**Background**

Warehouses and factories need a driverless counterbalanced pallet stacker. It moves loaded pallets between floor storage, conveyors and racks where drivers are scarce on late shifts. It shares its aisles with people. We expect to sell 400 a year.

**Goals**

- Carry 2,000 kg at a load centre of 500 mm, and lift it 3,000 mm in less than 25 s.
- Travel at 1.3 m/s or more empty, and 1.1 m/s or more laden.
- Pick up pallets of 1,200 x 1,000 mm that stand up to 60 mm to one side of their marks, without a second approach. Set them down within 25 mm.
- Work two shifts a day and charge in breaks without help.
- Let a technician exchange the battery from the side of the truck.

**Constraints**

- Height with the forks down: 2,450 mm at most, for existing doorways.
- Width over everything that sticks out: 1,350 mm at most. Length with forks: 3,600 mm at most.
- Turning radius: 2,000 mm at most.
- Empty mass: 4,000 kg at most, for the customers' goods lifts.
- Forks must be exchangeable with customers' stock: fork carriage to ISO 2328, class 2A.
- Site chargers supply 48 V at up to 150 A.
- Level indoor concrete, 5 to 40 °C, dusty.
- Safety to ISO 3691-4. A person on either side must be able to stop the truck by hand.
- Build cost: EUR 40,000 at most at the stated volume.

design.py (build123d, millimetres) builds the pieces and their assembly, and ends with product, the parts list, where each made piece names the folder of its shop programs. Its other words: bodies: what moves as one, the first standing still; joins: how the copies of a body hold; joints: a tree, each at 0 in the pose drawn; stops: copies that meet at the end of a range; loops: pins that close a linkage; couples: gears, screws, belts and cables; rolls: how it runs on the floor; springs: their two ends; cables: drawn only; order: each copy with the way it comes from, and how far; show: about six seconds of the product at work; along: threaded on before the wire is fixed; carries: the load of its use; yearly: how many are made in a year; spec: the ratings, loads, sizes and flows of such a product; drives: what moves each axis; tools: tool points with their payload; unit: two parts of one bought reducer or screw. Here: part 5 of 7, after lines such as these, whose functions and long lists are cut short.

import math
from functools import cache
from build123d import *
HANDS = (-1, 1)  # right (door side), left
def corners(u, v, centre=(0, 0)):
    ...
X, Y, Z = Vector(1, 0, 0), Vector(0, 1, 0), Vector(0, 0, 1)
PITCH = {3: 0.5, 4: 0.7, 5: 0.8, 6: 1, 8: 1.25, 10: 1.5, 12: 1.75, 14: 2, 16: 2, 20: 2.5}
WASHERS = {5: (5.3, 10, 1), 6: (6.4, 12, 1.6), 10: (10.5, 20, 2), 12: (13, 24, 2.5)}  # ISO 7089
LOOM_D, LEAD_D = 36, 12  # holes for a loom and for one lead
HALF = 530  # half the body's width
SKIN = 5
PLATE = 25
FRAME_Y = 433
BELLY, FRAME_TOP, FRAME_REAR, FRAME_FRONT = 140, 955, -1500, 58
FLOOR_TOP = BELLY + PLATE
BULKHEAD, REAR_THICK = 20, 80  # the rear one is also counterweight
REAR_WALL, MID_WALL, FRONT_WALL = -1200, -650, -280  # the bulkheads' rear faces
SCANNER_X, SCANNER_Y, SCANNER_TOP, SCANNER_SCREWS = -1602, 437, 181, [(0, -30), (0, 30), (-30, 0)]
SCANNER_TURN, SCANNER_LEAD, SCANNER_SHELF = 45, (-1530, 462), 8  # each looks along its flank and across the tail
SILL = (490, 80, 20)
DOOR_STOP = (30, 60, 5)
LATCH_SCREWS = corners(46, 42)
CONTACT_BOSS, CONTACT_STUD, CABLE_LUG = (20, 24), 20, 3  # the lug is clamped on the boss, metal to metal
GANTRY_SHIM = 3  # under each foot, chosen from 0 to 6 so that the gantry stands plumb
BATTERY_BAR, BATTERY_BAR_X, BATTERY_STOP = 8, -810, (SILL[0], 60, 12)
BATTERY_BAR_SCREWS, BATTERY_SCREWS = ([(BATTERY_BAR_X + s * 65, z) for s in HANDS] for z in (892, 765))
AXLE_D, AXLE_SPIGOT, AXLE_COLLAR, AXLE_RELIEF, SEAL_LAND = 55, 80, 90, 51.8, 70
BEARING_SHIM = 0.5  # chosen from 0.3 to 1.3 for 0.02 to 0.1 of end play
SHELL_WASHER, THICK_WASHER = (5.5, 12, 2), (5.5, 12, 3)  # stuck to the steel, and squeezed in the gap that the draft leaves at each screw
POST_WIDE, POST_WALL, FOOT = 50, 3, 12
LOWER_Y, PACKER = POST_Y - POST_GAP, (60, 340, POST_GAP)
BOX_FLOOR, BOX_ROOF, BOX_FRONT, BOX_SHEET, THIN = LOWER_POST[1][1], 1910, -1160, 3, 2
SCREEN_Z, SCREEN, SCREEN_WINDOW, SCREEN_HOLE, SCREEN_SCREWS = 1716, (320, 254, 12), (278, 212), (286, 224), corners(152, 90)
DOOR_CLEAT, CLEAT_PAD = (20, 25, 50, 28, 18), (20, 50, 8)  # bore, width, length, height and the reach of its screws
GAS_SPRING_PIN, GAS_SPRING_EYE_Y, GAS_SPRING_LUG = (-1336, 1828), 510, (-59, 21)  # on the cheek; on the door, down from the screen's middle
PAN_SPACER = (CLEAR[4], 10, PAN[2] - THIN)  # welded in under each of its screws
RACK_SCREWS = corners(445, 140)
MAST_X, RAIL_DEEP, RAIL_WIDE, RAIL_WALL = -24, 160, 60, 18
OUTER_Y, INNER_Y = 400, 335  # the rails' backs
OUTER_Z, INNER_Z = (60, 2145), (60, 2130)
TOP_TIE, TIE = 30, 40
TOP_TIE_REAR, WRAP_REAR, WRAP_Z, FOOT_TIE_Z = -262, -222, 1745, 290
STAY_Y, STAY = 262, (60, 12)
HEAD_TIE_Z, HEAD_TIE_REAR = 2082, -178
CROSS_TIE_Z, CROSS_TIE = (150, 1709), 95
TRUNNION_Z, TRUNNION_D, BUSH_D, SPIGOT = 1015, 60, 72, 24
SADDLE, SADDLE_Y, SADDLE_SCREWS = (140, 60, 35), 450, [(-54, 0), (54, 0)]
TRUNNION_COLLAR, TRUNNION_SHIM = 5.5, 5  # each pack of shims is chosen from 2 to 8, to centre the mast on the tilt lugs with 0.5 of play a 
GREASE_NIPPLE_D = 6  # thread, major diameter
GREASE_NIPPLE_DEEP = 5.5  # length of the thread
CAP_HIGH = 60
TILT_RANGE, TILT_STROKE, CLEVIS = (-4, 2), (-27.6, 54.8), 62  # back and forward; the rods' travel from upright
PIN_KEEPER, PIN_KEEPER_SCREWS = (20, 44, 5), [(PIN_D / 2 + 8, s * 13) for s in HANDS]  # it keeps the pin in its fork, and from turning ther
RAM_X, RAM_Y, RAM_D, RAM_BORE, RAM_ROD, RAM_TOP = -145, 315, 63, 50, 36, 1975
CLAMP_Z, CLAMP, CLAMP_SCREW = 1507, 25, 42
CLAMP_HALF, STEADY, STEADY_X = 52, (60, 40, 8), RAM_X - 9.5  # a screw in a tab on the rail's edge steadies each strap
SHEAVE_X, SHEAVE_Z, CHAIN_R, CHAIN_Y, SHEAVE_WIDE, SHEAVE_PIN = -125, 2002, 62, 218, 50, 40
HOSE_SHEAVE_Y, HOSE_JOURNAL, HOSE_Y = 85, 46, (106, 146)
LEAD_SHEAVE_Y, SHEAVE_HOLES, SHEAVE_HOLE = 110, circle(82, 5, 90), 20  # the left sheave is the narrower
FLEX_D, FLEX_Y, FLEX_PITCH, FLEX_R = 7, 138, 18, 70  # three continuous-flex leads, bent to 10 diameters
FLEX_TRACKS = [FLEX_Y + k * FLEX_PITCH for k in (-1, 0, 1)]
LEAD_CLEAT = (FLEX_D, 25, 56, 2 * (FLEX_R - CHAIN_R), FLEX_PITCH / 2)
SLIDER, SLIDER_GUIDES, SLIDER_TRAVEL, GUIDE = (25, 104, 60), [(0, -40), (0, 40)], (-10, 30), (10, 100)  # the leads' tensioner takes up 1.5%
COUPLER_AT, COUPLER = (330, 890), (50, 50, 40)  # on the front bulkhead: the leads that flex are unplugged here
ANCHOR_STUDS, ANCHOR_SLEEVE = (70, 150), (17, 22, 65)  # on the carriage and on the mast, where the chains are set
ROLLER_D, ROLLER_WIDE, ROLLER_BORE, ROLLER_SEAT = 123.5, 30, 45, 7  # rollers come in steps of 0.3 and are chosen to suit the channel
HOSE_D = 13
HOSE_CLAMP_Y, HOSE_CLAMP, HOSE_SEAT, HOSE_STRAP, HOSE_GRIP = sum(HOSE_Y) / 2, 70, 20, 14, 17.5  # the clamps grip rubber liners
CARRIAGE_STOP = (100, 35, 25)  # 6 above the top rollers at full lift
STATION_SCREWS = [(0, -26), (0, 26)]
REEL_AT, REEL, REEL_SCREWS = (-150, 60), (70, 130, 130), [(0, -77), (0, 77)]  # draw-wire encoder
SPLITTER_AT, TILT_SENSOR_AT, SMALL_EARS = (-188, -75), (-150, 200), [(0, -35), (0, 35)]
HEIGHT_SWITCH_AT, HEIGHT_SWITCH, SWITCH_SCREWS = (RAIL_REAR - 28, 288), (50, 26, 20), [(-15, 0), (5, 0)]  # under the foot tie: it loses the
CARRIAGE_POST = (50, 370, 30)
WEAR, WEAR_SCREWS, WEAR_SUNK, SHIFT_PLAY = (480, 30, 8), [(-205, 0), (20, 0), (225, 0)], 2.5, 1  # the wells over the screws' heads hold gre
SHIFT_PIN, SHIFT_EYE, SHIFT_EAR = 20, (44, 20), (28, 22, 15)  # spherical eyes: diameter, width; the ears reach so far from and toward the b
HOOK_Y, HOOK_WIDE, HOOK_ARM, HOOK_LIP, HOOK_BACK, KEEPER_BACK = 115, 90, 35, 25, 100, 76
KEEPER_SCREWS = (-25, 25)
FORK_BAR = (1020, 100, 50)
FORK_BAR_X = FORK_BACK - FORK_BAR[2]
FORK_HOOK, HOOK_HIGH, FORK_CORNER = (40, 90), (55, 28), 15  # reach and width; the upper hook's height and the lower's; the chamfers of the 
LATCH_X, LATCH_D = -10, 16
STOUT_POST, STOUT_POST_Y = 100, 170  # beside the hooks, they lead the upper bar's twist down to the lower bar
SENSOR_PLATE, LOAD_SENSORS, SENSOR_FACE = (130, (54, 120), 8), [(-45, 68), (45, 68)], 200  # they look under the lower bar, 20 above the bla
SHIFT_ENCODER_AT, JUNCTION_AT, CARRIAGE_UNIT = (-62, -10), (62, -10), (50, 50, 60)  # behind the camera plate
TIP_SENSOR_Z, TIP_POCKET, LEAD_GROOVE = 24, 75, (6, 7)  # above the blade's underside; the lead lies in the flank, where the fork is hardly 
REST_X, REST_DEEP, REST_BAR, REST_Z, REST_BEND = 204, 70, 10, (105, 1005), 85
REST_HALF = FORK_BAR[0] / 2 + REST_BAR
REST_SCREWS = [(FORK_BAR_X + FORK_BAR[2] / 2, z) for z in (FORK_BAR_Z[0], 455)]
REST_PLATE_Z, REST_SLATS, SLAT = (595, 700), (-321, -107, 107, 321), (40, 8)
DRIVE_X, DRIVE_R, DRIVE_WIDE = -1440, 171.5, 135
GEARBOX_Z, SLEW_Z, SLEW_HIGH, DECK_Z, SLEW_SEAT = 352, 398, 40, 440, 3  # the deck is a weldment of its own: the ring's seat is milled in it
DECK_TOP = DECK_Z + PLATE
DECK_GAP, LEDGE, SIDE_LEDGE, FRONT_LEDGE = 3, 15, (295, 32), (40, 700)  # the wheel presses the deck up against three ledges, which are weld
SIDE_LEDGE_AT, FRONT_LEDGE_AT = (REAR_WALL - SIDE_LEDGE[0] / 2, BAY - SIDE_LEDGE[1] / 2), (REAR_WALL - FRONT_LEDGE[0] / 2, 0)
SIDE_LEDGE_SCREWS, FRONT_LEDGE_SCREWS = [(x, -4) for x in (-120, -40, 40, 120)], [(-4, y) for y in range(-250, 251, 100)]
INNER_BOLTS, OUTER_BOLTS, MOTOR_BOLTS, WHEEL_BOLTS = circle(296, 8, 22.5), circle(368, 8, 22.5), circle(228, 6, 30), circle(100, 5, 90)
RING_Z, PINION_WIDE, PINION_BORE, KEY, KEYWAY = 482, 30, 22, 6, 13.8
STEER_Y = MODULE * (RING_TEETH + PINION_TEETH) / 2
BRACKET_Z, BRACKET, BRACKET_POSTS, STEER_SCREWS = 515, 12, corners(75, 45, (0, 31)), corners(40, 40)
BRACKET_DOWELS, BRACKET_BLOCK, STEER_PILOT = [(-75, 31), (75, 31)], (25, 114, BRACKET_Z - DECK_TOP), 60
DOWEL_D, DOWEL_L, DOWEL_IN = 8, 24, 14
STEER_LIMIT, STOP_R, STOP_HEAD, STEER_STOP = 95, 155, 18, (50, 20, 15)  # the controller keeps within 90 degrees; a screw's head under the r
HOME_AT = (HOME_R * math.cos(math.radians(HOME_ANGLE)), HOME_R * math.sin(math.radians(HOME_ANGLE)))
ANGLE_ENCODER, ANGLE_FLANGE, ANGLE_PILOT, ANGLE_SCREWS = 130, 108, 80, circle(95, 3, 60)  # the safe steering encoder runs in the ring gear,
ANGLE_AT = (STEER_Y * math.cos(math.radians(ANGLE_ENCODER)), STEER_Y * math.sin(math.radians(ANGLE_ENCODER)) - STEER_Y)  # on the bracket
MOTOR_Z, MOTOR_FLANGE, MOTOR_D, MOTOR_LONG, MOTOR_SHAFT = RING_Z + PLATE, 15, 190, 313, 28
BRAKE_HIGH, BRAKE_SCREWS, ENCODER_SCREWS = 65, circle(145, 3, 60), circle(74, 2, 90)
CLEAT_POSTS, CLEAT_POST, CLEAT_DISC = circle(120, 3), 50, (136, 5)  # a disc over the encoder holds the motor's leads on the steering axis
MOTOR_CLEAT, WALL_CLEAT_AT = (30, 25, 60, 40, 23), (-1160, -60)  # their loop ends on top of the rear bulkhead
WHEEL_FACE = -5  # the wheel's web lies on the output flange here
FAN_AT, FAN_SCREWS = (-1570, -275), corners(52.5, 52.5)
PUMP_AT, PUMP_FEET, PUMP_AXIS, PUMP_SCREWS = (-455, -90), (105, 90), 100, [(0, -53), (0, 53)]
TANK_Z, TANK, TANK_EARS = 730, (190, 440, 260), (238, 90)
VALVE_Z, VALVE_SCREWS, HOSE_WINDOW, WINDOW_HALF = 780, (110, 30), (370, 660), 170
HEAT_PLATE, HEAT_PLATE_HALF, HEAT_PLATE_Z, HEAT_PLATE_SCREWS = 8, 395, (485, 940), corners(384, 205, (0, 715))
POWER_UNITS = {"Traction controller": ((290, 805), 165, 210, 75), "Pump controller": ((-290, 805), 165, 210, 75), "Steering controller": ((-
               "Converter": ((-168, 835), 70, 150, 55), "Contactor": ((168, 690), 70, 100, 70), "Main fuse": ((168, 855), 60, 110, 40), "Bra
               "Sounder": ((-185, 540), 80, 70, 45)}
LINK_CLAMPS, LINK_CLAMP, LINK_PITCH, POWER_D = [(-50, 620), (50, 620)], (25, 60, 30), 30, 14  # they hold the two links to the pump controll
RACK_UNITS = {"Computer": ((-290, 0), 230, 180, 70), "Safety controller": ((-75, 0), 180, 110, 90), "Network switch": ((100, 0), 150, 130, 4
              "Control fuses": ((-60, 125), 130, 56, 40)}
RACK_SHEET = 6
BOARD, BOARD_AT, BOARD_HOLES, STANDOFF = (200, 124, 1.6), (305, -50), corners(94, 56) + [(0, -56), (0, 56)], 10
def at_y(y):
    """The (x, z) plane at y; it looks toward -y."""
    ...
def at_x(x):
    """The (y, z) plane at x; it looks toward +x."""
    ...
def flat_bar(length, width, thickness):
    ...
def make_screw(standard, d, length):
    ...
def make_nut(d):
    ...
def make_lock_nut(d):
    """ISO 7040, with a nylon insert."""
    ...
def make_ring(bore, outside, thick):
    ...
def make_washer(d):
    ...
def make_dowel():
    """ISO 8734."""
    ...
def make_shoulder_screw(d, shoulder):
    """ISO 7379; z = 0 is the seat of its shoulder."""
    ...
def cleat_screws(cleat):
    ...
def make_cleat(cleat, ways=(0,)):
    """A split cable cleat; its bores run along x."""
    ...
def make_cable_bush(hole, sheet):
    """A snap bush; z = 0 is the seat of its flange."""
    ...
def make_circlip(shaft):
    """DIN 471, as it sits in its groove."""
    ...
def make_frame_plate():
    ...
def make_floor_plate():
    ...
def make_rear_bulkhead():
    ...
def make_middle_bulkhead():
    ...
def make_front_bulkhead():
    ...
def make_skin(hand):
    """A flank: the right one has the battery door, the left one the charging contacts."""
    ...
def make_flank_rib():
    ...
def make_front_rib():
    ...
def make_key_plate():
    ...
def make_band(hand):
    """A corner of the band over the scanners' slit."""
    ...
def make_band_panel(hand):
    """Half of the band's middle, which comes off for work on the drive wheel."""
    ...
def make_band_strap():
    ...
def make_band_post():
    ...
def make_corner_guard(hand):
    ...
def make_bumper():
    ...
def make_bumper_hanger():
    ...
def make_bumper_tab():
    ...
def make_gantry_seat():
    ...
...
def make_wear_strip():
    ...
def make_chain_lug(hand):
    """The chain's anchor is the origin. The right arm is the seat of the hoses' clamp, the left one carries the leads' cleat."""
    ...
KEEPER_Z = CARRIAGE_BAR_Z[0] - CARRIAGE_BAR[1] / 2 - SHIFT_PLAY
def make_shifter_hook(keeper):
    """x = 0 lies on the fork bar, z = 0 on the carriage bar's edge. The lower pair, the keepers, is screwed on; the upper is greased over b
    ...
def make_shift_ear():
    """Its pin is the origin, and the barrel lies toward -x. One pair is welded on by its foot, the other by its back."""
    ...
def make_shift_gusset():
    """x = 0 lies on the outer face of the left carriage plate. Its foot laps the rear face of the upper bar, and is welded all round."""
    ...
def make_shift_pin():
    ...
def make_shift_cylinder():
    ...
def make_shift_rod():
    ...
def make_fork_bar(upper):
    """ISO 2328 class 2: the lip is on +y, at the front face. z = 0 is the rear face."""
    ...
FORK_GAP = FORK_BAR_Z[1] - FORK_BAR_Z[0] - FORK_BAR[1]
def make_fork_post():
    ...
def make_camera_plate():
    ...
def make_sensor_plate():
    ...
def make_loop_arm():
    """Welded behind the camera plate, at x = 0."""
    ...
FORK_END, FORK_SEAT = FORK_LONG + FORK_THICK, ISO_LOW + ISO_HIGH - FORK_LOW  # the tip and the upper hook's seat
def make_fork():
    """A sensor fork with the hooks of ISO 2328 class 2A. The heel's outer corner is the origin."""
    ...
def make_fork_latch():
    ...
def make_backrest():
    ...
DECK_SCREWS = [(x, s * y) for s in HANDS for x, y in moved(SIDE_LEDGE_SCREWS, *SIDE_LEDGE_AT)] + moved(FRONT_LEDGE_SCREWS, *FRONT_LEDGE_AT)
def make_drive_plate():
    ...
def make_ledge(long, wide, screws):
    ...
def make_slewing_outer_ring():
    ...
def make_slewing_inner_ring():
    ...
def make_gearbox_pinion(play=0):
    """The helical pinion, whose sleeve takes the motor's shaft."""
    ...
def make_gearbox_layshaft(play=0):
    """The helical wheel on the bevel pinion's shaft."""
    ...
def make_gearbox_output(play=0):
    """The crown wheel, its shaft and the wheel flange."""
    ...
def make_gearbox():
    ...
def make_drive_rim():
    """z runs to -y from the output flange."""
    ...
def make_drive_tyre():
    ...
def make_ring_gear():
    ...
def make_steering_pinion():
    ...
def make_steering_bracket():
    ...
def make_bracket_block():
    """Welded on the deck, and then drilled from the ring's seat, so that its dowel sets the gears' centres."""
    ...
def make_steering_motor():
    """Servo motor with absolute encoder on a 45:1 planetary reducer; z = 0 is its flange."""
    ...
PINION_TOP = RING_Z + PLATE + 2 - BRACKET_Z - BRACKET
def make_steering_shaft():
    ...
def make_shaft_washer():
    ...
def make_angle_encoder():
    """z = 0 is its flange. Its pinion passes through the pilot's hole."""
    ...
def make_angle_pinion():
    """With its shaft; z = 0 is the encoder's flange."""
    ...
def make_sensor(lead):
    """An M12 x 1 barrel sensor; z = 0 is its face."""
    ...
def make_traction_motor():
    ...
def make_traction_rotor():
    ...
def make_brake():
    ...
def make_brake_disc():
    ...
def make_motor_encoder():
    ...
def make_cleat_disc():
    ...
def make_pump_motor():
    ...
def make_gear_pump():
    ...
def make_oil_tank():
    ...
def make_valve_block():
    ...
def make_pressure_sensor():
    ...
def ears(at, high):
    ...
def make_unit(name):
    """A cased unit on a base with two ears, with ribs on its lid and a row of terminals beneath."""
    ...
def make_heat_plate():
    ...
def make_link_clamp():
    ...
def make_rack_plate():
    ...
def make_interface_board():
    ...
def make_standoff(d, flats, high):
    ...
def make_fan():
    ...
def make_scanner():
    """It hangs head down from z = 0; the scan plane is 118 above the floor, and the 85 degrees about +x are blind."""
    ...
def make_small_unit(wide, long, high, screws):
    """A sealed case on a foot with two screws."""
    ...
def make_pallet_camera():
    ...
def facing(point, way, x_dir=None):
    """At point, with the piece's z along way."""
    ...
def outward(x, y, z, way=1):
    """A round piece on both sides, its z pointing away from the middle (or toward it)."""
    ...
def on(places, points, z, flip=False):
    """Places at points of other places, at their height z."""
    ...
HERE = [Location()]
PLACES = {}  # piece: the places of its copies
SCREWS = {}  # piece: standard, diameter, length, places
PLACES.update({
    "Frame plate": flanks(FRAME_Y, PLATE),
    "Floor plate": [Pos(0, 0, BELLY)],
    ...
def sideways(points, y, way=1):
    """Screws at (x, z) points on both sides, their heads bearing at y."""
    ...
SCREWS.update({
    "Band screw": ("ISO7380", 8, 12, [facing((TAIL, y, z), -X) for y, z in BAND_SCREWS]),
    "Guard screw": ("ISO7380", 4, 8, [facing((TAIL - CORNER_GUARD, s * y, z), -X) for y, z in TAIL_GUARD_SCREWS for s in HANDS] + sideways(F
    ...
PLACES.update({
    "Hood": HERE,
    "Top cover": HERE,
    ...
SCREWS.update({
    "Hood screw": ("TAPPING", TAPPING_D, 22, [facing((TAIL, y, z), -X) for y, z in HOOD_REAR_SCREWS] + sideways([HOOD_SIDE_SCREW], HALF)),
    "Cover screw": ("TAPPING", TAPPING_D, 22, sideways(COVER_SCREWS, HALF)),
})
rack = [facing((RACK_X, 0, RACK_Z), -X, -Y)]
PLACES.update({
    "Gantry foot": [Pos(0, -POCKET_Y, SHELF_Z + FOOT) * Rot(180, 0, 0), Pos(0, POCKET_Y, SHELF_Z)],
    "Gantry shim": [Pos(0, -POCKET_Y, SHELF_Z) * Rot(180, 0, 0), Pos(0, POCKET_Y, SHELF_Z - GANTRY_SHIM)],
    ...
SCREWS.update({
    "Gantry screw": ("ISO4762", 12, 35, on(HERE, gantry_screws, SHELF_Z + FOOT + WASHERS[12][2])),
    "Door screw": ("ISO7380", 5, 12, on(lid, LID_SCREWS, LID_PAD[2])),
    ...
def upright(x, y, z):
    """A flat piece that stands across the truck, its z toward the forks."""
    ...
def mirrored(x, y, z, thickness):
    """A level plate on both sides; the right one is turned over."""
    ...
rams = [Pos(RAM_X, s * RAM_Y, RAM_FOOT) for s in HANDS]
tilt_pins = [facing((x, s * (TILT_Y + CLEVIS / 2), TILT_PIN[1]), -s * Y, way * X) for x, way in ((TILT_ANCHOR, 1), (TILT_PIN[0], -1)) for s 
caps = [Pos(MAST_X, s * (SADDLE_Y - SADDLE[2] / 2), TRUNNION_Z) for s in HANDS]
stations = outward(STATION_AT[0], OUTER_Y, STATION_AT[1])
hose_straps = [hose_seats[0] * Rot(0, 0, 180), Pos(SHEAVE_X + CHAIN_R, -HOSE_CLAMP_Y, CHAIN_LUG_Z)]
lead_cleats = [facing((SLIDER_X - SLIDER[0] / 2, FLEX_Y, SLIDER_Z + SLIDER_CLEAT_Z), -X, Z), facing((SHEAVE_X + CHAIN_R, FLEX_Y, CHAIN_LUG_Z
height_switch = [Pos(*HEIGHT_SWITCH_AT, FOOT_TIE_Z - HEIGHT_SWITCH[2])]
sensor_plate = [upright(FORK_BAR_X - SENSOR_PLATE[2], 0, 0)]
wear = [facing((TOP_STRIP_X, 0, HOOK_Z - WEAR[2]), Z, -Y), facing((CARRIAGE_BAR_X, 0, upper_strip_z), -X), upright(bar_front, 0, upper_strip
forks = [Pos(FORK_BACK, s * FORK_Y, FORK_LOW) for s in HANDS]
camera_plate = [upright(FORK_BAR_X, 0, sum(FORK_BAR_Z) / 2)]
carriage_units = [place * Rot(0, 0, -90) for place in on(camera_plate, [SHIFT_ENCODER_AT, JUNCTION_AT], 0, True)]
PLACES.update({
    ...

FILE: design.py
    "Fork": forks,
    "Fork latch": on(forks, [(LATCH_X, 0)], FORK_SEAT),
    "Backrest": HERE,
    "Backrest plate": [upright(REST_X + REST_DEEP - 2 * SLAT[1], 0, sum(REST_PLATE_Z) / 2)],
    "Backrest slat": [upright(REST_X + REST_DEEP - 2 * SLAT[1], y, (REST_PLATE_Z[1] + REST_Z[1] - REST_BAR) / 2) for y in REST_SLATS],
})
SCREWS.update({
    "Cap screw": ("ISO4762", 12, 80, on(caps, SADDLE_SCREWS, CAP_HIGH)),
    "Cylinder foot screw": ("ISO4762", 12, 60, on(rams, [(0, 0)], -TIE, True)),
    "Rod screw": ("ISO4762", 16, 65, on(rams, [(0, 0)], HEAD_TIE_Z + TIE - RAM_FOOT)),
    "Clamp screw": ("ISO4762", 8, 35, [facing((RAM_X - 18, s * RAM_Y + k * CLAMP_SCREW, CLAMP_Z), -X) for s in HANDS for k in HANDS]),
    "Station screw": ("ISO4762", 5, 20, on(stations, STATION_SCREWS, 8)),
    "Hose strap screw": ("ISO4762", 8, 30, [strap * facing((HOSE_STRAP, 0, PLATE / 2), X) for strap in hose_straps]),
    "Lead cleat screw": ("ISO4762", 5, 30, on(lead_cleats, cleat_screws(LEAD_CLEAT), LEAD_CLEAT[3])),
    "Height switch screw": ("ISO4762", 5, 30, on(height_switch, SWITCH_SCREWS, 0, True)),
    "Pin keeper screw": ("ISO4762", 6, 16, on(tilt_pins, PIN_KEEPER_SCREWS, CLEVIS + PIN_KEEPER[2])),
    "Steady screw": ("ISO4017", 8, 45, outward(STEADY_X, RAM_Y + CLAMP_HALF + 45, CLAMP_Z)),
    "Wear strip screw": ("ISO10642", 6, 20, on(wear, WEAR_SCREWS, WEAR[2] - WEAR_SUNK)),
    "Keeper screw": ("ISO4762", 12, 100, [facing((FORK_BAR_X - KEEPER_BACK, s * HOOK_Y + y, KEEPER_Z - HOOK_ARM / 2), -X) for s in HANDS for y in KEEPER_SCREWS]),
    "Backrest screw": ("ISO4762", 12, 35, sideways(REST_SCREWS, REST_HALF)),
})

drive = [Pos(DRIVE_X, 0, 0)]
motor = [Pos(DRIVE_X, 0, MOTOR_Z)]
brake = on(motor, [(0, 0)], MOTOR_LONG)
drive_wheel = [facing((DRIVE_X, WHEEL_FACE, DRIVE_R), -Y)]
bracket = [Pos(DRIVE_X, STEER_Y, BRACKET_Z)]
steering_shaft = [Pos(DRIVE_X, STEER_Y, BRACKET_Z + BRACKET) * Rot(0, 0, -90)]
angle_encoder = on(bracket, [ANGLE_AT], BRACKET)
cleat_disc = on(brake, [(0, 0)], BRAKE_HIGH + CLEAT_POST)
motor_cleats = [*on(cleat_disc, [(0, 0)], CLEAT_DISC[1]), Pos(*WALL_CLEAT_AT, FRAME_TOP) * Rot(0, 0, 90)]
coupler = [upright(FRONT_WALL, *COUPLER_AT) * Rot(180, 0, 0)]
pump_motor = [Pos(*PUMP_AT, FLOOR_TOP)]
pump = [facing((PUMP_AT[0], PUMP_AT[1] + 150, FLOOR_TOP + PUMP_AXIS), Y)]
tank = [upright(MID_WALL + BULKHEAD, 0, TANK_Z)]
valves = [facing((FRONT_WALL, 0, VALVE_Z), -X, -Y)]
heat_plate = [facing((REAR_WALL, 0, 0), -X, -Y)]
scanners = [Pos(SCANNER_X, s * SCANNER_Y, SCANNER_TOP) * Rot(0, 0, -s * SCANNER_TURN) for s in HANDS]
board = on(rack, [BOARD_AT], RACK_SHEET + STANDOFF)
PLACES.update({
    "Drive plate": [Pos(0, 0, DECK_Z)],
    "Side ledge": mirrored(*SIDE_LEDGE_AT, DECK_TOP, LEDGE),
    "Front ledge": [Pos(*FRONT_LEDGE_AT, DECK_TOP)],
    "Deck washer": on(HERE, DECK_SCREWS, DECK_TOP + LEDGE),
    "Slewing outer ring": on(drive, [(0, 0)], DECK_Z + SLEW_SEAT - SLEW_HIGH),
    "Slewing inner ring": on(drive, [(0, 0)], SLEW_Z),
    "Gearbox": drive,
    "Gearbox pinion": drive,
    "Gearbox layshaft": drive,
    "Gearbox output": drive,
    "Drive rim": drive_wheel,
    "Drive tyre": drive_wheel,
    "Ring gear": on(drive, [(0, 0)], RING_Z),
    "Steering pinion": on(steering_shaft, [(0, 0)], PINION_TOP - PINION_WIDE),
    "Steering shaft": steering_shaft,
    "Shaft washer": on(steering_shaft, [(0, 0)], PINION_TOP - PINION_WIDE, True),
    "Steering motor": on(bracket, [(0, 0)], BRACKET),
    "Steering bracket": bracket,
    "Steering encoder": angle_encoder,
    "Encoder pinion": [angle_encoder[0] * Rot(0, 0, ANGLE_ENCODER - 180)],
    "Bracket block": on(bracket, BRACKET_DOWELS, -BRACKET_BLOCK[2]),
    "Bracket dowel": on(bracket, BRACKET_DOWELS, -DOWEL_IN),
    "Steering stop": [Pos(DRIVE_X, 0, DECK_TOP) * Rot(0, 0, s * STEER_LIMIT - 90) * Pos(STOP_R - 10 + STEER_STOP[0] / 2, s * (STOP_HEAD + STEER_STOP[1]) / 2) for s in HANDS],
    "Home sensor": on(drive, [HOME_AT], MOTOR_Z + 2, True),
    "Sensor nut": on(drive, [HOME_AT], BRACKET_Z + BRACKET) + on(sensor_plate, LOAD_SENSORS, SENSOR_PLATE[2]),
    "Traction motor": motor,
    "Traction rotor": motor,
    "Brake": brake,
    "Brake disc": brake,
    "Motor encoder": on(brake, [(0, 0)], BRAKE_HIGH),
    "Cleat post": on(brake, CLEAT_POSTS, BRAKE_HIGH),
    "Cleat disc": cleat_disc,
    "Motor cleat": motor_cleats,
    "Lead coupler": coupler,
    "Pump motor": pump_motor,
    "Gear pump": pump,
    "Oil tank": tank,
    "Valve block": valves,
    "Pressure sensor": [valves[0] * facing((140, 0, 40), X)],
    "Heat plate": heat_plate,
    "Link clamp": on(heat_plate, LINK_CLAMPS, HEAT_PLATE),
    "Rack plate": rack,
    "Interface board": board,
    "Standoff": on(board, BOARD_HOLES, -STANDOFF),
    "Fan": [Pos(*FAN_AT, DECK_TOP)],
    "Scanner": scanners,
    "Height encoder": [Pos(*REEL_AT, RAM_FOOT)],
    "Flow splitter": [Pos(*SPLITTER_AT, RAM_FOOT)],
    "Tilt sensor": [Pos(*TILT_SENSOR_AT, RAM_FOOT)],
    "Pallet camera": on(camera_plate, [(0, 0)], 8),
    "Load sensor": [upright(SENSOR_FACE, y, z) for y, z in LOAD_SENSORS],
    "Shift encoder": carriage_units[:1],
    "Junction box": carriage_units[1:],
    "Tip sensor": [fork * facing((FORK_END - 1, 0, TIP_SENSOR_Z), X) for fork in forks],
    **{name: on(heat_plate, [at], HEAT_PLATE) for name, (at, *_) in POWER_UNITS.items()},
    **{name: on(rack, [at], RACK_SHEET) for name, (at, *_) in RACK_UNITS.items()},
})
SCREWS.update({
    "Deck screw": ("ISO4762", 12, 40, on(HERE, DECK_SCREWS, DECK_TOP + LEDGE + WASHERS[12][2])),
    "Slewing screw": ("ISO4762", 12, 50, on(drive, OUTER_BOLTS, DECK_TOP)),
    "Gearbox screw": ("ISO4762", 10, 55, on(drive, INNER_BOLTS, SLEW_Z + SLEW_HIGH)),
    "Motor screw": ("ISO4762", 10, 60, on(motor, MOTOR_BOLTS, MOTOR_FLANGE)),
    "Wheel screw": ("ISO4762", 14, 30, on(drive_wheel, WHEEL_BOLTS, 16)),
    "Brake screw": ("ISO4762", 8, 80, on(brake, BRAKE_SCREWS, BRAKE_HIGH)),
    "Encoder screw": ("ISO4762", 4, 10, on(brake, ENCODER_SCREWS, BRAKE_HIGH + 3)),
    "Cleat disc screw": ("ISO4762", 6, 12, on(cleat_disc, CLEAT_POSTS, CLEAT_DISC[1])),
    "Motor cleat screw": ("ISO4762", 5, 50, on(motor_cleats, cleat_screws(MOTOR_CLEAT), MOTOR_CLEAT[3])),
    "Steering encoder screw": ("ISO4762", 5, 16, on(angle_encoder, ANGLE_SCREWS, 6)),
    "Coupler screw": ("ISO4762", 6, 16, on(coupler, SMALL_EARS, 4)),
    "Steering stop screw": ("ISO4762", 12, 20, on(drive, [(0, -STOP_R)], RING_Z, True)),
    "Bracket screw": ("ISO4762", 10, 30, on(bracket, BRACKET_POSTS, BRACKET)),
    "Steering motor screw": ("ISO4762", 8, 20, on(bracket, STEER_SCREWS, BRACKET + 12)),
    "Pinion screw": ("ISO4762", 8, 20, on(steering_shaft, [(0, 0)], PINION_TOP - PINION_WIDE - 3, True)),
    "Pump motor screw": ("ISO4762", 10, 25, on(pump_motor, corners(*PUMP_FEET), 8)),
    "Pump screw": ("ISO4762", 10, 30, on(pump, PUMP_SCREWS, 14)),
    "Tank screw": ("ISO4762", 8, 25, on(tank, corners(*TANK_EARS), 10)),
    "Valve screw": ("ISO4762", 8, 35, on(valves, corners(*VALVE_SCREWS), -BULKHEAD, True)),
    "Heat plate screw": ("ISO4762", 8, 20, on(heat_plate, HEAT_PLATE_SCREWS, HEAT_PLATE)),
    "Link clamp screw": ("ISO4762", 5, 35, on(heat_plate, LINK_CLAMPS, HEAT_PLATE + LINK_CLAMP[2])),
    "Power unit screw": ("ISO4762", 5, 10, on(heat_plate, [point for at, _, high, _ in POWER_UNITS.values() for point in ears(at, high)], HEAT_PLATE + 4)),
    "Rack unit screw": ("ISO4762", 5, 10, on(rack, [point for at, _, high, _ in RACK_UNITS.values() for point in ears(at, high)], RACK_SHEET + 4)),
    "Rack screw": ("ISO4762", 6, 16, on(rack, RACK_SCREWS, RACK_SHEET)),
    "Board screw": ("ISO4762", 3, 6, on(board, BOARD_HOLES, BOARD[2])),
    "Fan screw": ("ISO4762", 4, 45, on([Pos(*FAN_AT, DECK_TOP)], FAN_SCREWS, 38)),
    "Scanner screw": ("ISO4762", 5, 16, on(scanners, SCANNER_SCREWS, SCANNER_SHELF)),
    "Foot tie screw": ("ISO4762", 6, 16, on([Pos(*REEL_AT, RAM_FOOT)], REEL_SCREWS, 4) + on([Pos(*at, RAM_FOOT) for at in (SPLITTER_AT, TILT_SENSOR_AT)], SMALL_EARS, 4)),
    "Camera screw": ("ISO4762", 5, 10, on(camera_plate, [(s * 65, 0) for s in HANDS], 12)),
    "Carriage unit screw": ("ISO4762", 6, 10, on(carriage_units, SMALL_EARS, 4)),
})


def copies(name, piece):
    return [place * piece for place in PLACES[name]]


def screws(name):
    *size, places = SCREWS[name]
    return [place * make_screw(*size) for place in places]


if __name__ == "__main__":
    assembly = Compound(children=[
        *copies("Frame plate", make_frame_plate()),  # Frame plate

        *copies("Floor plate", make_floor_plate()),  # Floor plate
        *copies("Rear bulkhead", make_rear_bulkhead()),  # Rear bulkhead
        *copies("Middle bulkhead", make_middle_bulkhead()),  # Middle bulkhead
        *copies("Front bulkhead", make_front_bulkhead()),  # Front bulkhead
        *copies("Right skin", make_skin(-1)),  # Right skin
        *copies("Left skin", make_skin(1)),  # Left skin
        *copies("Flank rib", make_flank_rib()),  # Flank rib
        *copies("Front rib", make_front_rib()),  # Front rib
        *copies("Right band", make_band(-1)),  # Right band
        *copies("Left band", make_band(1)),  # Left band
        *copies("Right band panel", make_band_panel(-1)),  # Right band panel
        *copies("Left band panel", make_band_panel(1)),  # Left band panel
        *copies("Band strap", make_band_strap()),  # Band strap
        *copies("Band post", make_band_post()),  # Band post
        *copies("Right corner guard", make_corner_guard(-1)),  # Right corner guard
        *copies("Left corner guard", make_corner_guard(1)),  # Left corner guard
        *copies("Bumper tab", make_bumper_tab()),  # Bumper tab
        *copies("Key plate", make_key_plate()),  # Key plate
        *copies("Bumper", make_bumper()),  # Bumper
        *copies("Bumper hanger", make_bumper_hanger()),  # Bumper hanger
        *copies("Gantry seat", make_gantry_seat()),  # Gantry seat
        *copies("Scanner shelf", make_scanner_shelf()),  # Scanner shelf
        *copies("Battery door", make_battery_door()),  # Battery door
        *copies("Door tongue", make_door_tongue()),  # Door tongue
        *copies("Door sill", flat_bar(*SILL)),  # Door sill
        *copies("Door stop", flat_bar(*DOOR_STOP)),  # Door stop
        *copies("Door latch", make_door_latch()),  # Door latch
        *copies("Latch bezel", make_latch_bezel()),  # Latch bezel
        *copies("Pin cover", make_pin_cover()),  # Pin cover
        *copies("Flank counterweight", make_flank_weight()),  # Flank counterweight
        *copies("Bay counterweight", make_bay_weight()),  # Bay counterweight
        *copies("Floor counterweight", make_floor_weight()),  # Floor counterweight
        *copies("Roller track", make_roller_track()),  # Roller track
        *copies("Track roller", make_track_roller()),  # Track roller
        *copies("Battery", make_battery()),  # Battery
        *copies("Battery plug", make_battery_plug()),  # Battery plug
        *copies("Cable tray", make_cable_tray()),  # Cable tray
        *copies("Window liner", make_window_liner()),  # Window liner
        *copies("Battery clamp", make_battery_clamp()),  # Battery clamp
        *copies("Battery stop", flat_bar(*BATTERY_STOP)),  # Battery stop
        *copies("Charge pad", make_charge_pad()),  # Charge pad
        *copies("Charge contact", make_charge_contact()),  # Charge contact
        *copies("Contact washer", make_washer(6)),  # Contact washer
        *copies("Contact nut", make_lock_nut(6)),  # Contact nut
        *copies("Cable lug", make_cable_lug()),  # Cable lug
        *copies("Charge pad washer", make_washer(5)),  # Charge pad washer
        *copies("Stud washer", make_washer(10)),  # Stud washer
        *copies("Stud nut", make_nut(10)),  # Stud nut
        *copies("Stub axle", make_stub_axle()),  # Stub axle
        *copies("Wheel hub", make_wheel_hub()),  # Wheel hub
        *copies("Load tyre", make_load_tyre()),  # Load tyre
        *copies("Tyre band", make_tyre_band()),  # Tyre band
        *copies("Hub cap", make_hub_cap()),  # Hub cap
        *copies("Wheel seal", make_wheel_seal()),  # Wheel seal
        *copies("Bearing cup", make_taper_roller_bearing_outer_ring()),  # Bearing cup
        *copies("Bearing cone", make_taper_roller_bearing_inner_ring()),  # Bearing cone
        *copies("Bearing spacer", make_bearing_spacer()),  # Bearing spacer
        *copies("Bearing shim", make_ring(AXLE_D, 68, BEARING_SHIM)),  # Bearing shim
        *copies("Axle nut", make_axle_nut()),  # Axle nut
        *copies("Hood", make_hood()),  # Hood
        *copies("Top cover", make_top_cover()),  # Top cover
        *copies("Screw block", make_screw_block()),  # Screw block
        *copies("Shell washer", make_ring(*SHELL_WASHER)),  # Shell washer
        *copies("Thick shell washer", make_ring(*THICK_WASHER)),  # Thick shell washer
        *copies("Gantry foot", make_gantry_foot(FOOT)),  # Gantry foot
        *copies("Gantry shim", make_gantry_foot(GANTRY_SHIM)),  # Gantry shim
        *copies("Lower post", make_lower_post()),  # Lower post
        *copies("Post packer", flat_bar(*PACKER)),  # Post packer
        *copies("Gantry washer", make_washer(12)),  # Gantry washer
        *copies("Loom bush", make_cable_bush(LOOM_D, BOX_SHEET)),  # Loom bush
        *copies("Lead bush", make_cable_bush(LEAD_D, BOX_SHEET)),  # Lead bush
        *copies("Beam bush", make_cable_bush(LEAD_D, THIN)),  # Beam bush
        *copies("Upper post", make_upper_post()),  # Upper post
        *copies("Cheek", make_cheek()),  # Cheek
        *copies("Beam end", make_beam_end()),  # Beam end
        *copies("Box shell", make_box_shell()),  # Box shell
        *copies("Box door", make_box_door()),  # Box door
        *copies("Door pad", make_door_pad()),  # Door pad
        *copies("Spring lug", make_spring_lug()),  # Spring lug
        *copies("Spring clevis", make_spring_clevis()),  # Spring clevis
        *copies("Gas spring tube", make_gas_tube()),  # Gas spring tube
        *copies("Gas spring rod", make_gas_rod()),  # Gas spring rod
        *copies("Lug screw", make_shoulder_screw(6, 10)),  # Lug screw
        *copies("Clevis screw", make_shoulder_screw(6, HALF - GAS_SPRING_EYE_Y)),  # Clevis screw
        *copies("Chin gusset", make_chin_gusset()),  # Chin gusset
        *copies("Screw tab", make_screw_tab()),  # Screw tab
        *copies("Box hinge", make_box_hinge()),  # Box hinge
        *copies("Hinge knuckle", make_hinge_knuckle()),  # Hinge knuckle
        *copies("Hinge plate", make_hinge_plate()),  # Hinge plate
        *copies("Cleat pad", make_cleat_pad()),  # Cleat pad
        *copies("Door cleat", make_cleat(DOOR_CLEAT)),  # Door cleat
        *copies("Handset holder", make_handset_holder()),  # Handset holder
        *copies("Handset socket", make_handset_socket()),  # Handset socket
        *copies("Handset contacts", make_contact_block(BOX_SHEET)),  # Handset contacts
        *copies("Rack rail", make_rack_rail()),  # Rack rail
        *copies("Stop pod", make_stop_pod()),  # Stop pod
        *copies("Beam wall", make_beam_wall()),  # Beam wall
        *copies("Beam front", make_beam_front()),  # Beam front
        *copies("Beam floor", make_beam_floor()),  # Beam floor
        *copies("Beam pan", make_beam_pan()),  # Beam pan
        *copies("Pan spacer", make_ring(*PAN_SPACER)),  # Pan spacer
        *copies("Nose floor", make_nose_floor()),  # Nose floor
        *copies("Beam lid", make_beam_lid()),  # Beam lid
        *copies("Aerial guard", make_aerial_guard()),  # Aerial guard
        *copies("Aerial", make_aerial()),  # Aerial
        *copies("Lidar arm", make_lidar_arm()),  # Lidar arm
        *copies("Lidar", make_lidar()),  # Lidar
        *copies("Lidar window", make_lidar_window()),  # Lidar window
        *copies("Camera bezel", make_camera_bezel()),  # Camera bezel
        *copies("Camera lens", make_camera_lens()),  # Camera lens
        *copies("Camera body", make_camera_body()),  # Camera body
        *copies("Screen", make_screen()),  # Screen
        *copies("Screen glass", flat_bar(SCREEN_WINDOW[0] - 3, SCREEN_WINDOW[1] - 3, 1.5)),  # Screen glass
        *copies("Light strip", make_light_strip()),  # Light strip
        *copies("Button bezel", make_button_bezel()),  # Button bezel
        *copies("Button contacts", make_contact_block(THIN)),  # Button contacts
        *copies("Switch key", make_switch_key()),  # Switch key
        *copies("Mode button", make_button_cap()),  # Mode button
        *copies("Pause button", make_button_cap()),  # Pause button
        *copies("Reset button", make_button_cap()),  # Reset button
        *copies("Start button", make_button_cap()),  # Start button
        *copies("Stop bezel", make_button_bezel()),  # Stop bezel
        *copies("Stop head", make_stop_head()),  # Stop head
        *copies("Stop contacts", make_contact_block(SKIN)),  # Stop contacts
        *copies("Right outer rail", make_outer_rail(-1)),  # Right outer rail
        *copies("Left outer rail", make_outer_rail(1)),  # Left outer rail
        *copies("Rail boss", make_rail_boss()),  # Rail boss
        *copies("Top tie", make_top_tie()),  # Top tie
        *copies("Wrap tie", make_wrap_tie()),  # Wrap tie
        *copies("Hose seat", make_hose_clamp(True)),  # Hose seat
        *copies("Hose strap", make_hose_clamp(False)),  # Hose strap
        *copies("Hose liner", make_ring(HOSE_D, HOSE_GRIP, PLATE)),  # Hose liner
        *copies("Lead slider", make_lead_slider()),  # Lead slider
        *copies("Slider spring", make_slider_spring()),  # Slider spring
        *copies("Slider guide", make_shoulder_screw(*GUIDE)),  # Slider guide
        *copies("Lead cleat", make_cleat(LEAD_CLEAT, [y - FLEX_Y for y in FLEX_TRACKS])),  # Lead cleat
        *copies("Foot tie", make_foot_tie()),  # Foot tie
        *copies("Mast stay", flat_bar(STAY[0], OUTER_Z[1] - WRAP_Z - TIE, STAY[1])),  # Mast stay
        *copies("Trunnion", make_trunnion()),  # Trunnion
        *copies("Grease nipple", make_grease_nipple_nipple()),  # Grease nipple
        *copies("Trunnion shim", make_ring(TRUNNION_D, 75, TRUNNION_SHIM)),  # Trunnion shim
        *copies("Trunnion bush", make_trunnion_bush()),  # Trunnion bush
        *copies("Trunnion saddle", make_trunnion_saddle()),  # Trunnion saddle
        *copies("Trunnion cap", make_trunnion_cap()),  # Trunnion cap
        *copies("Tilt lug", make_tilt_lug()),  # Tilt lug
        *copies("Tilt bush", make_tilt_bush()),  # Tilt bush
        *copies("Tilt cylinder", make_tilt_cylinder()),  # Tilt cylinder
        *copies("Tilt rod", make_tilt_rod()),  # Tilt rod
        *copies("Tilt pin", make_tilt_pin()),  # Tilt pin
        *copies("Pin keeper", make_pin_keeper()),  # Pin keeper
        *copies("Pin nipple", make_grease_nipple_nipple()),  # Pin nipple
        *copies("Lift cylinder", make_lift_cylinder()),  # Lift cylinder
        *copies("Lift rod", make_lift_rod()),  # Lift rod
        *copies("Clamp seat", make_clamp_seat()),  # Clamp seat
        *copies("Clamp strap", make_clamp_strap()),  # Clamp strap
        *copies("Steady tab", make_steady_tab()),  # Steady tab
        *copies("Steady nut", make_nut(8)),  # Steady nut
        *copies("Stop station", make_stop_station()),  # Stop station
        *copies("Station head", make_stop_head()),  # Station head
        *copies("Inner rail", make_inner_rail()),  # Inner rail
        *copies("Head tie", make_head_tie()),  # Head tie
        *copies("Cross tie", flat_bar(2 * (INNER_Y - RAIL_WIDE), CROSS_TIE, 16)),  # Cross tie
        *copies("Sheave hanger", make_sheave_hanger()),  # Sheave hanger
        *copies("Sheave pin", make_sheave_pin(HOSE_SHEAVE_Y)),  # Sheave pin
        *copies("Short sheave pin", make_sheave_pin(LEAD_SHEAVE_Y)),  # Short sheave pin
        *copies("Sheave circlip", make_circlip(SHEAVE_PIN)),  # Sheave circlip
        *copies("Chain sheave", make_chain_sheave()),  # Chain sheave
        *copies("Sheave race", make_sheave_race()),  # Sheave race
        *copies("Hose sheave", make_sheave("Hose sheave")),  # Hose sheave
        *copies("Lead sheave", make_sheave("Lead sheave")),  # Lead sheave
        *copies("Chain anchor", make_chain_anchor(ANCHOR_STUDS[0])),  # Chain anchor
        *copies("Mast anchor", make_chain_anchor(ANCHOR_STUDS[1])),  # Mast anchor
        *copies("Anchor sleeve", make_ring(*ANCHOR_SLEEVE)),  # Anchor sleeve
        *copies("Anchor nut", make_nut(16)),  # Anchor nut
        *copies("Roller stub", make_roller_stub()),  # Roller stub
        *copies("Roller", make_roller()),  # Roller
        *copies("Roller race", make_roller_race()),  # Roller race
        *copies("Roller circlip", make_circlip(ROLLER_BORE)),  # Roller circlip
        *copies("Pad shim", make_pad_shim()),  # Pad shim
        *copies("Thrust pad", make_thrust_pad()),  # Thrust pad
        *copies("Carriage stop", flat_bar(*CARRIAGE_STOP)),  # Carriage stop
        *copies("Carriage plate", make_carriage_plate()),  # Carriage plate
        *copies("Lower carriage bar", make_carriage_bar(False)),  # Lower carriage bar
        *copies("Upper carriage bar", make_carriage_bar(True)),  # Upper carriage bar
        *copies("Carriage post", flat_bar(*CARRIAGE_POST)),  # Carriage post
        *copies("Chain lug", make_chain_lug(-1)),  # Chain lug
        *copies("Left chain lug", make_chain_lug(1)),  # Left chain lug
        *copies("Wear strip", make_wear_strip()),  # Wear strip
        *copies("Shift cylinder", make_shift_cylinder()),  # Shift cylinder
        *copies("Shift rod", make_shift_rod()),  # Shift rod
        *copies("Shift ear", make_shift_ear()),  # Shift ear
        *copies("Shift gusset", make_shift_gusset()),  # Shift gusset
        *copies("Shift pin", make_shift_pin()),  # Shift pin
        *copies("Shift pin circlip", make_circlip(SHIFT_PIN)),  # Shift pin circlip
        *copies("Slide nipple", make_grease_nipple_nipple()),  # Slide nipple
        *copies("Shifter hook", make_shifter_hook(False)),  # Shifter hook
        *copies("Shifter keeper", make_shifter_hook(True)),  # Shifter keeper
        *copies("Upper fork bar", make_fork_bar(True)),  # Upper fork bar
        *copies("Lower fork bar", make_fork_bar(False)),  # Lower fork bar
        *copies("Fork frame post", make_fork_post()),  # Fork frame post
        *copies("Stout post", flat_bar(STOUT_POST, FORK_GAP, FORK_BAR[2])),  # Stout post
        *copies("Camera plate", make_camera_plate()),  # Camera plate
        *copies("Sensor plate", make_sensor_plate()),  # Sensor plate
        *copies("Loop arm", make_loop_arm()),  # Loop arm
        *copies("Fork", make_fork()),  # Fork
        *copies("Fork latch", make_fork_latch()),  # Fork latch
        *copies("Backrest", make_backrest()),  # Backrest
        *copies("Backrest plate", flat_bar(FORK_BAR[0], REST_PLATE_Z[1] - REST_PLATE_Z[0], SLAT[1])),  # Backrest plate
        *copies("Backrest slat", flat_bar(SLAT[0], REST_Z[1] - REST_BAR - REST_PLATE_Z[1], SLAT[1])),  # Backrest slat
        *copies("Drive plate", make_drive_plate()),  # Drive plate
        *copies("Side ledge", make_ledge(*SIDE_LEDGE, SIDE_LEDGE_SCREWS)),  # Side ledge
        *copies("Front ledge", make_ledge(*FRONT_LEDGE, FRONT_LEDGE_SCREWS)),  # Front ledge
        *copies("Deck washer", make_washer(12)),  # Deck washer
        *copies("Slewing outer ring", make_slewing_outer_ring()),  # Slewing outer ring
        *copies("Slewing inner ring", make_slewing_inner_ring()),  # Slewing inner ring
        *copies("Gearbox", make_gearbox()),  # Gearbox
        *copies("Gearbox pinion", make_gearbox_pinion()),  # Gearbox pinion
        *copies("Gearbox layshaft", make_gearbox_layshaft()),  # Gearbox layshaft
        *copies("Gearbox output", make_gearbox_output()),  # Gearbox output
        *copies("Drive rim", make_drive_rim()),  # Drive rim
        *copies("Drive tyre", make_drive_tyre()),  # Drive tyre
        *copies("Ring gear", make_ring_gear()),  # Ring gear
        *copies("Steering pinion", make_steering_pinion()),  # Steering pinion
        *copies("Steering shaft", make_steering_shaft()),  # Steering shaft
        *copies("Shaft washer", make_shaft_washer()),  # Shaft washer
        *copies("Steering motor", make_steering_motor()),  # Steering motor
        *copies("Steering bracket", make_steering_bracket()),  # Steering bracket
        *copies("Steering encoder", make_angle_encoder()),  # Steering encoder
        *copies("Encoder pinion", make_angle_pinion()),  # Encoder pinion
        *copies("Bracket block", make_bracket_block()),  # Bracket block
        *copies("Bracket dowel", make_dowel()),  # Bracket dowel
        *copies("Steering stop", flat_bar(*STEER_STOP)),  # Steering stop
        *copies("Home sensor", make_sensor(50)),  # Home sensor
        *copies("Sensor nut", make_nut(12)),  # Sensor nut
        *copies("Traction motor", make_traction_motor()),  # Traction motor
        *copies("Traction rotor", make_traction_rotor()),  # Traction rotor
        *copies("Brake", make_brake()),  # Brake
        *copies("Brake disc", make_brake_disc()),  # Brake disc
        *copies("Motor encoder", make_motor_encoder()),  # Motor encoder
        *copies("Cleat post", make_standoff(6, 10, CLEAT_POST)),  # Cleat post
        *copies("Cleat disc", make_cleat_disc()),  # Cleat disc
        *copies("Motor cleat", make_cleat(MOTOR_CLEAT)),  # Motor cleat
        *copies("Pump motor", make_pump_motor()),  # Pump motor
        *copies("Gear pump", make_gear_pump()),  # Gear pump
        *copies("Oil tank", make_oil_tank()),  # Oil tank
        *copies("Valve block", make_valve_block()),  # Valve block
        *copies("Pressure sensor", make_pressure_sensor()),  # Pressure sensor
        *copies("Heat plate", make_heat_plate()),  # Heat plate
        *copies("Link clamp", make_link_clamp()),  # Link clamp
        *copies("Rack plate", make_rack_plate()),  # Rack plate
        *copies("Interface board", make_interface_board()),  # Interface board
        *copies("Standoff", make_standoff(3, 5.5, STANDOFF)),  # Standoff
        *copies("Fan", make_fan()),  # Fan
        *copies("Scanner", make_scanner()),  # Scanner
        *copies("Height encoder", make_small_unit(*REEL, REEL_SCREWS)),  # Height encoder
        *copies("Height switch", make_height_switch()),  # Height switch
        *copies("Flow splitter", make_small_unit(50, 50, 60, SMALL_EARS)),  # Flow splitter
        *copies("Tilt sensor", make_small_unit(44, 50, 28, SMALL_EARS)),  # Tilt sensor
        *copies("Pallet camera", make_pallet_camera()),  # Pallet camera
        *copies("Load sensor", make_sensor(50)),  # Load sensor
        *copies("Shift encoder", make_small_unit(*CARRIAGE_UNIT, SMALL_EARS)),  # Shift encoder
        *copies("Junction box", make_small_unit(*CARRIAGE_UNIT, SMALL_EARS)),  # Junction box
        *copies("Lead coupler", make_small_unit(*COUPLER, SMALL_EARS)),  # Lead coupler
        *copies("Tip sensor", make_sensor(35)),  # Tip sensor
        *copies("Traction controller", make_unit("Traction controller")),  # Traction controller
        *copies("Pump controller", make_unit("Pump controller")),  # Pump controller
        *copies("Steering controller", make_unit("Steering controller")),  # Steering controller
        *copies("Converter", make_unit("Converter")),  # Converter
        *copies("Contactor", make_unit("Contactor")),  # Contactor
        *copies("Main fuse", make_unit("Main fuse")),  # Main fuse
        *copies("Branch fuses", make_unit("Branch fuses")),  # Branch fuses
        *copies("Sounder", make_unit("Sounder")),  # Sounder
        *copies("Computer", make_unit("Computer")),  # Computer
        *copies("Safety controller", make_unit("Safety controller")),  # Safety controller
        *copies("Network switch", make_unit("Network switch")),  # Network switch
        *copies("Radio", make_unit("Radio")),  # Radio
        *copies("Control fuses", make_unit("Control fuses")),  # Control fuses
        *screws("Band screw"),  # Band screw
        *screws("Guard screw"),  # Guard screw
        *screws("Bumper tab screw"),  # Bumper tab screw
        *screws("Bay weight bolt"),  # Bay weight bolt
        *screws("Flank weight bolt"),  # Flank weight bolt
        *screws("Floor weight bolt"),  # Floor weight bolt
        *screws("Track screw"),  # Track screw
        *screws("Battery screw"),  # Battery screw
        *screws("Tray screw"),  # Tray screw
        *screws("Hub cap screw"),  # Hub cap screw
        *screws("Latch screw"),  # Latch screw
        *screws("Pin cover screw"),  # Pin cover screw
        *screws("Charge pad screw"),  # Charge pad screw
        *screws("Contact screw"),  # Contact screw
        *screws("Hood screw"),  # Hood screw
        *screws("Cover screw"),  # Cover screw
        *screws("Gantry screw"),  # Gantry screw
        *screws("Door screw"),  # Door screw
        *screws("Aerial screw"),  # Aerial screw
        *screws("Beam lid screw"),  # Beam lid screw
        *screws("Hinge screw"),  # Hinge screw
        *screws("Door cleat screw"),  # Door cleat screw
        *screws("Pan screw"),  # Pan screw
        *screws("Screen screw"),  # Screen screw
        *screws("Strip screw"),  # Strip screw
        *screws("Pod screw"),  # Pod screw
        *screws("Lidar screw"),  # Lidar screw
        *screws("Cap screw"),  # Cap screw
        *screws("Cylinder foot screw"),  # Cylinder foot screw
        *screws("Rod screw"),  # Rod screw
        *screws("Clamp screw"),  # Clamp screw
        *screws("Station screw"),  # Station screw
        *screws("Hose strap screw"),  # Hose strap screw
        *screws("Lead cleat screw"),  # Lead cleat screw
        *screws("Height switch screw"),  # Height switch screw
        *screws("Pin keeper screw"),  # Pin keeper screw
        *screws("Steady screw"),  # Steady screw
        *screws("Wear strip screw"),  # Wear strip screw
        *screws("Keeper screw"),  # Keeper screw
        *screws("Backrest screw"),  # Backrest screw
        *screws("Deck screw"),  # Deck screw
        *screws("Slewing screw"),  # Slewing screw
        *screws("Gearbox screw"),  # Gearbox screw
        *screws("Motor screw"),  # Motor screw
        *screws("Wheel screw"),  # Wheel screw
        *screws("Brake screw"),  # Brake screw
        *screws("Encoder screw"),  # Encoder screw
        *screws("Cleat disc screw"),  # Cleat disc screw
        *screws("Motor cleat screw"),  # Motor cleat screw
        *screws("Steering encoder screw"),  # Steering encoder screw
        *screws("Coupler screw"),  # Coupler screw
        *screws("Steering stop screw"),  # Steering stop screw
        *screws("Bracket screw"),  # Bracket screw
        *screws("Steering motor screw"),  # Steering motor screw
        *screws("Pinion screw"),  # Pinion screw
        *screws("Pump motor screw"),  # Pump motor screw
        *screws("Pump screw"),  # Pump screw
        *screws("Tank screw"),  # Tank screw
        *screws("Valve screw"),  # Valve screw
        *screws("Heat plate screw"),  # Heat plate screw
        *screws("Link clamp screw"),  # Link clamp screw
        *screws("Power unit screw"),  # Power unit screw
        *screws("Rack unit screw"),  # Rack unit screw
        *screws("Rack screw"),  # Rack screw
        *screws("Board screw"),  # Board screw
        *screws("Fan screw"),  # Fan screw
        *screws("Scanner screw"),  # Scanner screw
        *screws("Foot tie screw"),  # Foot tie screw
        *screws("Camera screw"),  # Camera screw
        *screws("Carriage unit screw"),  # Carriage unit screw
    ])

# ---------------------------------------------------------------- the product


def every(*names):
    return [f"{name}-{k + 1}" for name in names for k in range(len(PLACES[name] if name in PLACES else SCREWS[name][3]))]


def one(number, *names):
    return [f"{name}-{number}" for name in names]


def place_of(copy):
    name, _, number = copy.rpartition("-")
    return (PLACES[name] if name in PLACES else SCREWS[name][3])[int(number) - 1]


def axis_of(copy):
    return Plane(place_of(copy)).z_dir


def xyz(vector):
    return [round(value, 4) + 0 for value in Vector(vector)]


def made(material, finish, *names):
    return {name: {"folder": name.lower().replace(" ", "_"), "material": material, "finish": finish} for name in names}


def bought(what, material, finish, grams=None, *threads, **more):
    return {"bought": what, "material": material, "finish": finish, **({"grams": grams} if grams else {}), **({"threads": sum(threads, [])} if threads else {}), **more}


def thread(d, z0, z1, points=((0, 0),), male=False, pitch=None, plane=Plane.XY):
    return [{"male": male, "d": d, "pitch": pitch or PITCH[d], "from": xyz(plane.from_local_coords((u, v, z0))), "to": xyz(plane.from_local_coords((u, v, z1)))} for u, v in points]


GREY, BLACK, RED, TREAD = "#3b3c3e paint", "#2c2d2f paint", "#c8161d paint", "#8c8c8c plastic"
S355, S235, DC01 = "structural steel S355", "mild steel S235", "steel DC01"
WHEEL_BEARING, SLEWING = "taper roller bearing 30211, 55 x 100 x 22.75", "four-point slewing bearing 260 x 400 x 45, sealed"
GEARBOX, TRACTION = "helical-bevel drive gearbox 27:1, 2200 kg wheel load", "AC traction motor 48 V 5 kW 2250 rpm"
STEERING, BRAKE = "servo gear motor 48 V 750 W with planetary reducer 45:1 and absolute encoder", "spring-applied brake 60 N m, 24 V, bore 28"
LIFT_RAM, TILT_RAM, SHIFT_RAM = "hydraulic cylinder 50/36 x 1500, single-acting, 210 bar", "hydraulic cylinder 50/28 x 82, fork ends, 210 bar", "hydraulic cylinder 63/32 x 160, spherical eyes, 210 bar"
MAST_ROLLER, CHAIN_ROLLER, DRIVE_WHEEL = "mast roller bearing 45 x 123.5 x 37, sealed", "chain roller bearing 40 x 108 for leaf chain BL634", "polyurethane drive wheel 343 x 135"
BUTTON, STOP, STATION_BOX = "industrial push button or key switch 22 mm, 24 V, 2 NO", "emergency stop button operator, 40 mm mushroom head, 22 mm thread", "emergency stop station, 40 mm head, 2 NC"
CAMERA, LASER, SCREEN_UNIT = "navigation camera, M32 panel mount, PoE 3 W", "3D lidar, PoE 8 W", "touch screen 12 inch, 24 V 12 W"
LOAD_TYRE, LATCH = "polyurethane press-on tyre 230 x 90, high-load grade 95 Shore A, on a steel band, bore 170", "flush paddle latch with lock 72 x 104 and bezel"
BATTERY_TRACK, DOOR_SPRING = "battery roller track 940 long, with ten steel rollers 32 x 42", "gas strut 6/15 with an eye at each end, stroke 100, length 265, 200 N"
HANDSET, NIPPLE = "panel socket for the manual handset with its enabling switch and stop button, 12 poles, M22, with cap", bought("grease nipple M6, DIN 71412 A, straight", "zinc steel", "zinc steel", 3.1, thread(GREASE_NIPPLE_D, -GREASE_NIPPLE_DEEP, 0, male=True))
CLIP = dict(material="spring steel", finish="blackened steel", flexible=True)
ANGLE_SENSOR, DOOR_HINGE = "safety multiturn absolute encoder, PL d, two channels, 24 V, with measuring pinion module 4, 17 teeth", "hinge 80 mm, one leaf to weld and one to screw"
CLEVIS_THREADS = lambda x, way: [thread(6, z0, z1, keeper_holes(x, way), plane=at_y(CLEVIS / 2)) for z0, z1 in ((0, 16), (CLEVIS, CLEVIS - 16))]

pieces = {
    **made(S355, GREY, "Frame plate", "Floor plate", "Rear bulkhead", "Middle bulkhead", "Front bulkhead", "Drive plate", "Side ledge", "Front ledge", "Gantry seat", "Trunnion saddle", "Stub axle"),
    **made(S235, GREY, "Right skin", "Left skin", "Flank rib", "Front rib", "Right band", "Left band", "Right band panel", "Left band panel", "Band strap", "Band post", "Right corner guard", "Left corner guard",
           "Bumper", "Bumper hanger", "Bumper tab", "Key plate", "Scanner shelf", "Battery door", "Door tongue", "Door sill", "Door stop", "Battery clamp", "Battery stop", "Pin cover",
           "Flank counterweight", "Bay counterweight", "Floor counterweight", "Steering bracket", "Bracket block", "Steering stop",
           "Cleat disc", "Gantry foot", "Gantry shim", "Lower post", "Post packer", "Upper post", "Cheek", "Beam end", "Screw tab", "Door pad", "Spring lug", "Spring clevis", "Hinge plate", "Cleat pad", "Rack rail", "Lidar arm", "Aerial guard"),
    **made(DC01, GREY, "Box shell", "Box door", "Chin gusset", "Handset holder", "Beam wall", "Beam front", "Beam floor", "Beam pan", "Nose floor", "Beam lid"),
    **made(S355, BLACK, "Right outer rail", "Left outer rail", "Rail boss", "Top tie", "Wrap tie", "Hose seat", "Hose strap", "Foot tie", "Mast stay", "Trunnion", "Trunnion cap", "Tilt lug", "Pin keeper", "Clamp seat", "Clamp strap", "Steady tab",
           "Inner rail", "Head tie", "Cross tie", "Carriage stop", "Sheave hanger", "Roller stub", "Carriage plate", "Lower carriage bar", "Upper carriage bar", "Carriage post", "Chain lug", "Left chain lug",
           "Shift ear", "Shift gusset", "Shifter hook", "Shifter keeper", "Upper fork bar", "Lower fork bar", "Fork frame post", "Stout post", "Camera plate", "Sensor plate", "Loop arm"),
    **made(S235, BLACK, "Backrest", "Backrest plate", "Backrest slat"),
    **made("alloy steel 42CrMo4", "blackened steel", "Ring gear", "Steering pinion", "Tilt pin", "Sheave pin", "Short sheave pin", "Shift pin"),
    **made("steel C45", GREY, "Wheel hub"),
    **made("steel C45", "blackened steel", "Bearing spacer"),
    **made("aluminium 6061-T6", GREY, "Hub cap"),
    **made("phosphor bronze", "bronze", "Trunnion bush", "Wear strip"),
    **made("acetal (POM)", "black plastic", "Hose sheave", "Lead sheave", "Lead slider", "Thrust pad", "Charge pad"),
    **made("stainless steel 304", "stainless steel", "Slider spring"),
    **made("ABS", RED, "Hood", "Top cover"),

    **made("ABS", "#2c2d2f plastic", "Stop pod", "Screw block"),
    **made("aluminium 5052-H32", "aluminium", "Heat plate", "Rack plate"),
    **made("galvanised steel DX51D", "zinc steel", "Cable tray"),
    **made("FR4", "green plastic", "Interface board"),
    "Fork": bought("sensor fork 122 x 40 x 1200, ISO 2328 class 2A, 1250 kg at 500, tested to ISO 2330", "alloy steel 42CrMo4", GREY, 68000,
                   thread(LATCH_D, FORK_SEAT + HOOK_HIGH[0], FORK_SEAT, [(LATCH_X, 0)]), thread(12, 40, 0, [(0, TIP_SENSOR_Z)], pitch=1, plane=at_x(FORK_END - 40))),
    "Door latch": bought(LATCH, "zinc", BLACK, 320, thread(4, 0, -8, LATCH_SCREWS)),
    "Latch bezel": bought(LATCH, "zinc", BLACK, 100),
    "Roller track": bought(BATTERY_TRACK, "steel", "zinc steel", 2600),
    "Track roller": bought(BATTERY_TRACK, "steel", "zinc steel", 240),
    "Battery": bought("lithium iron phosphate traction battery 48 V 300 Ah with protection, thermistors, fused charge relay, key input and CAN", "steel", "#30343a paint", 250000, thread(10, 25, 0, BATTERY_SCREWS, plane=at_y(25 - FRAME_Y))),
    "Battery plug": bought("battery plug 320 A with charge and pilot contacts and a handle", "PA6-GF30", "black plastic", 900),
    "Window liner": bought("rubber edge trim for 20 mm plate, 1210 long", "rubber EPDM", "black rubber", 135),
    "Charge contact": bought("charging contact 150 A with a boss and M10 stud", "copper", "nickel", 390, thread(10, -CONTACT_BOSS[1], -CONTACT_BOSS[1] - CONTACT_STUD, male=True)),
    "Cable lug": bought("tubular cable lug 35 mm2, M10", "copper", "tin", 25),
    "Contact washer": {"bought": "ISO7089 M6"},
    "Contact nut": {"bought": "ISO7040 M6"},
    "Load tyre": bought(LOAD_TYRE, "TPU", TREAD, 1700),
    "Tyre band": bought(LOAD_TYRE, "steel", GREY, 1550),
    "Shell washer": bought("self-adhesive rubber washer 5.5 x 12 x 2", "rubber EPDM", "black rubber", 0.3),
    "Thick shell washer": bought("self-adhesive rubber washer 5.5 x 12 x 3", "rubber EPDM", "black rubber", 0.4),
    "Wheel seal": bought("shaft seal 70 x 100 x 10", "rubber NBR", "black rubber", 50),
    "Bearing cup": bought(WHEEL_BEARING, "bearing steel 100Cr6", "ground steel", 231),
    "Bearing cone": bought(WHEEL_BEARING, "bearing steel 100Cr6", "ground steel", 469),
    "Bearing shim": bought("shim ring DIN 988 55 x 68 x 0.5", "steel", "steel", 4.9),
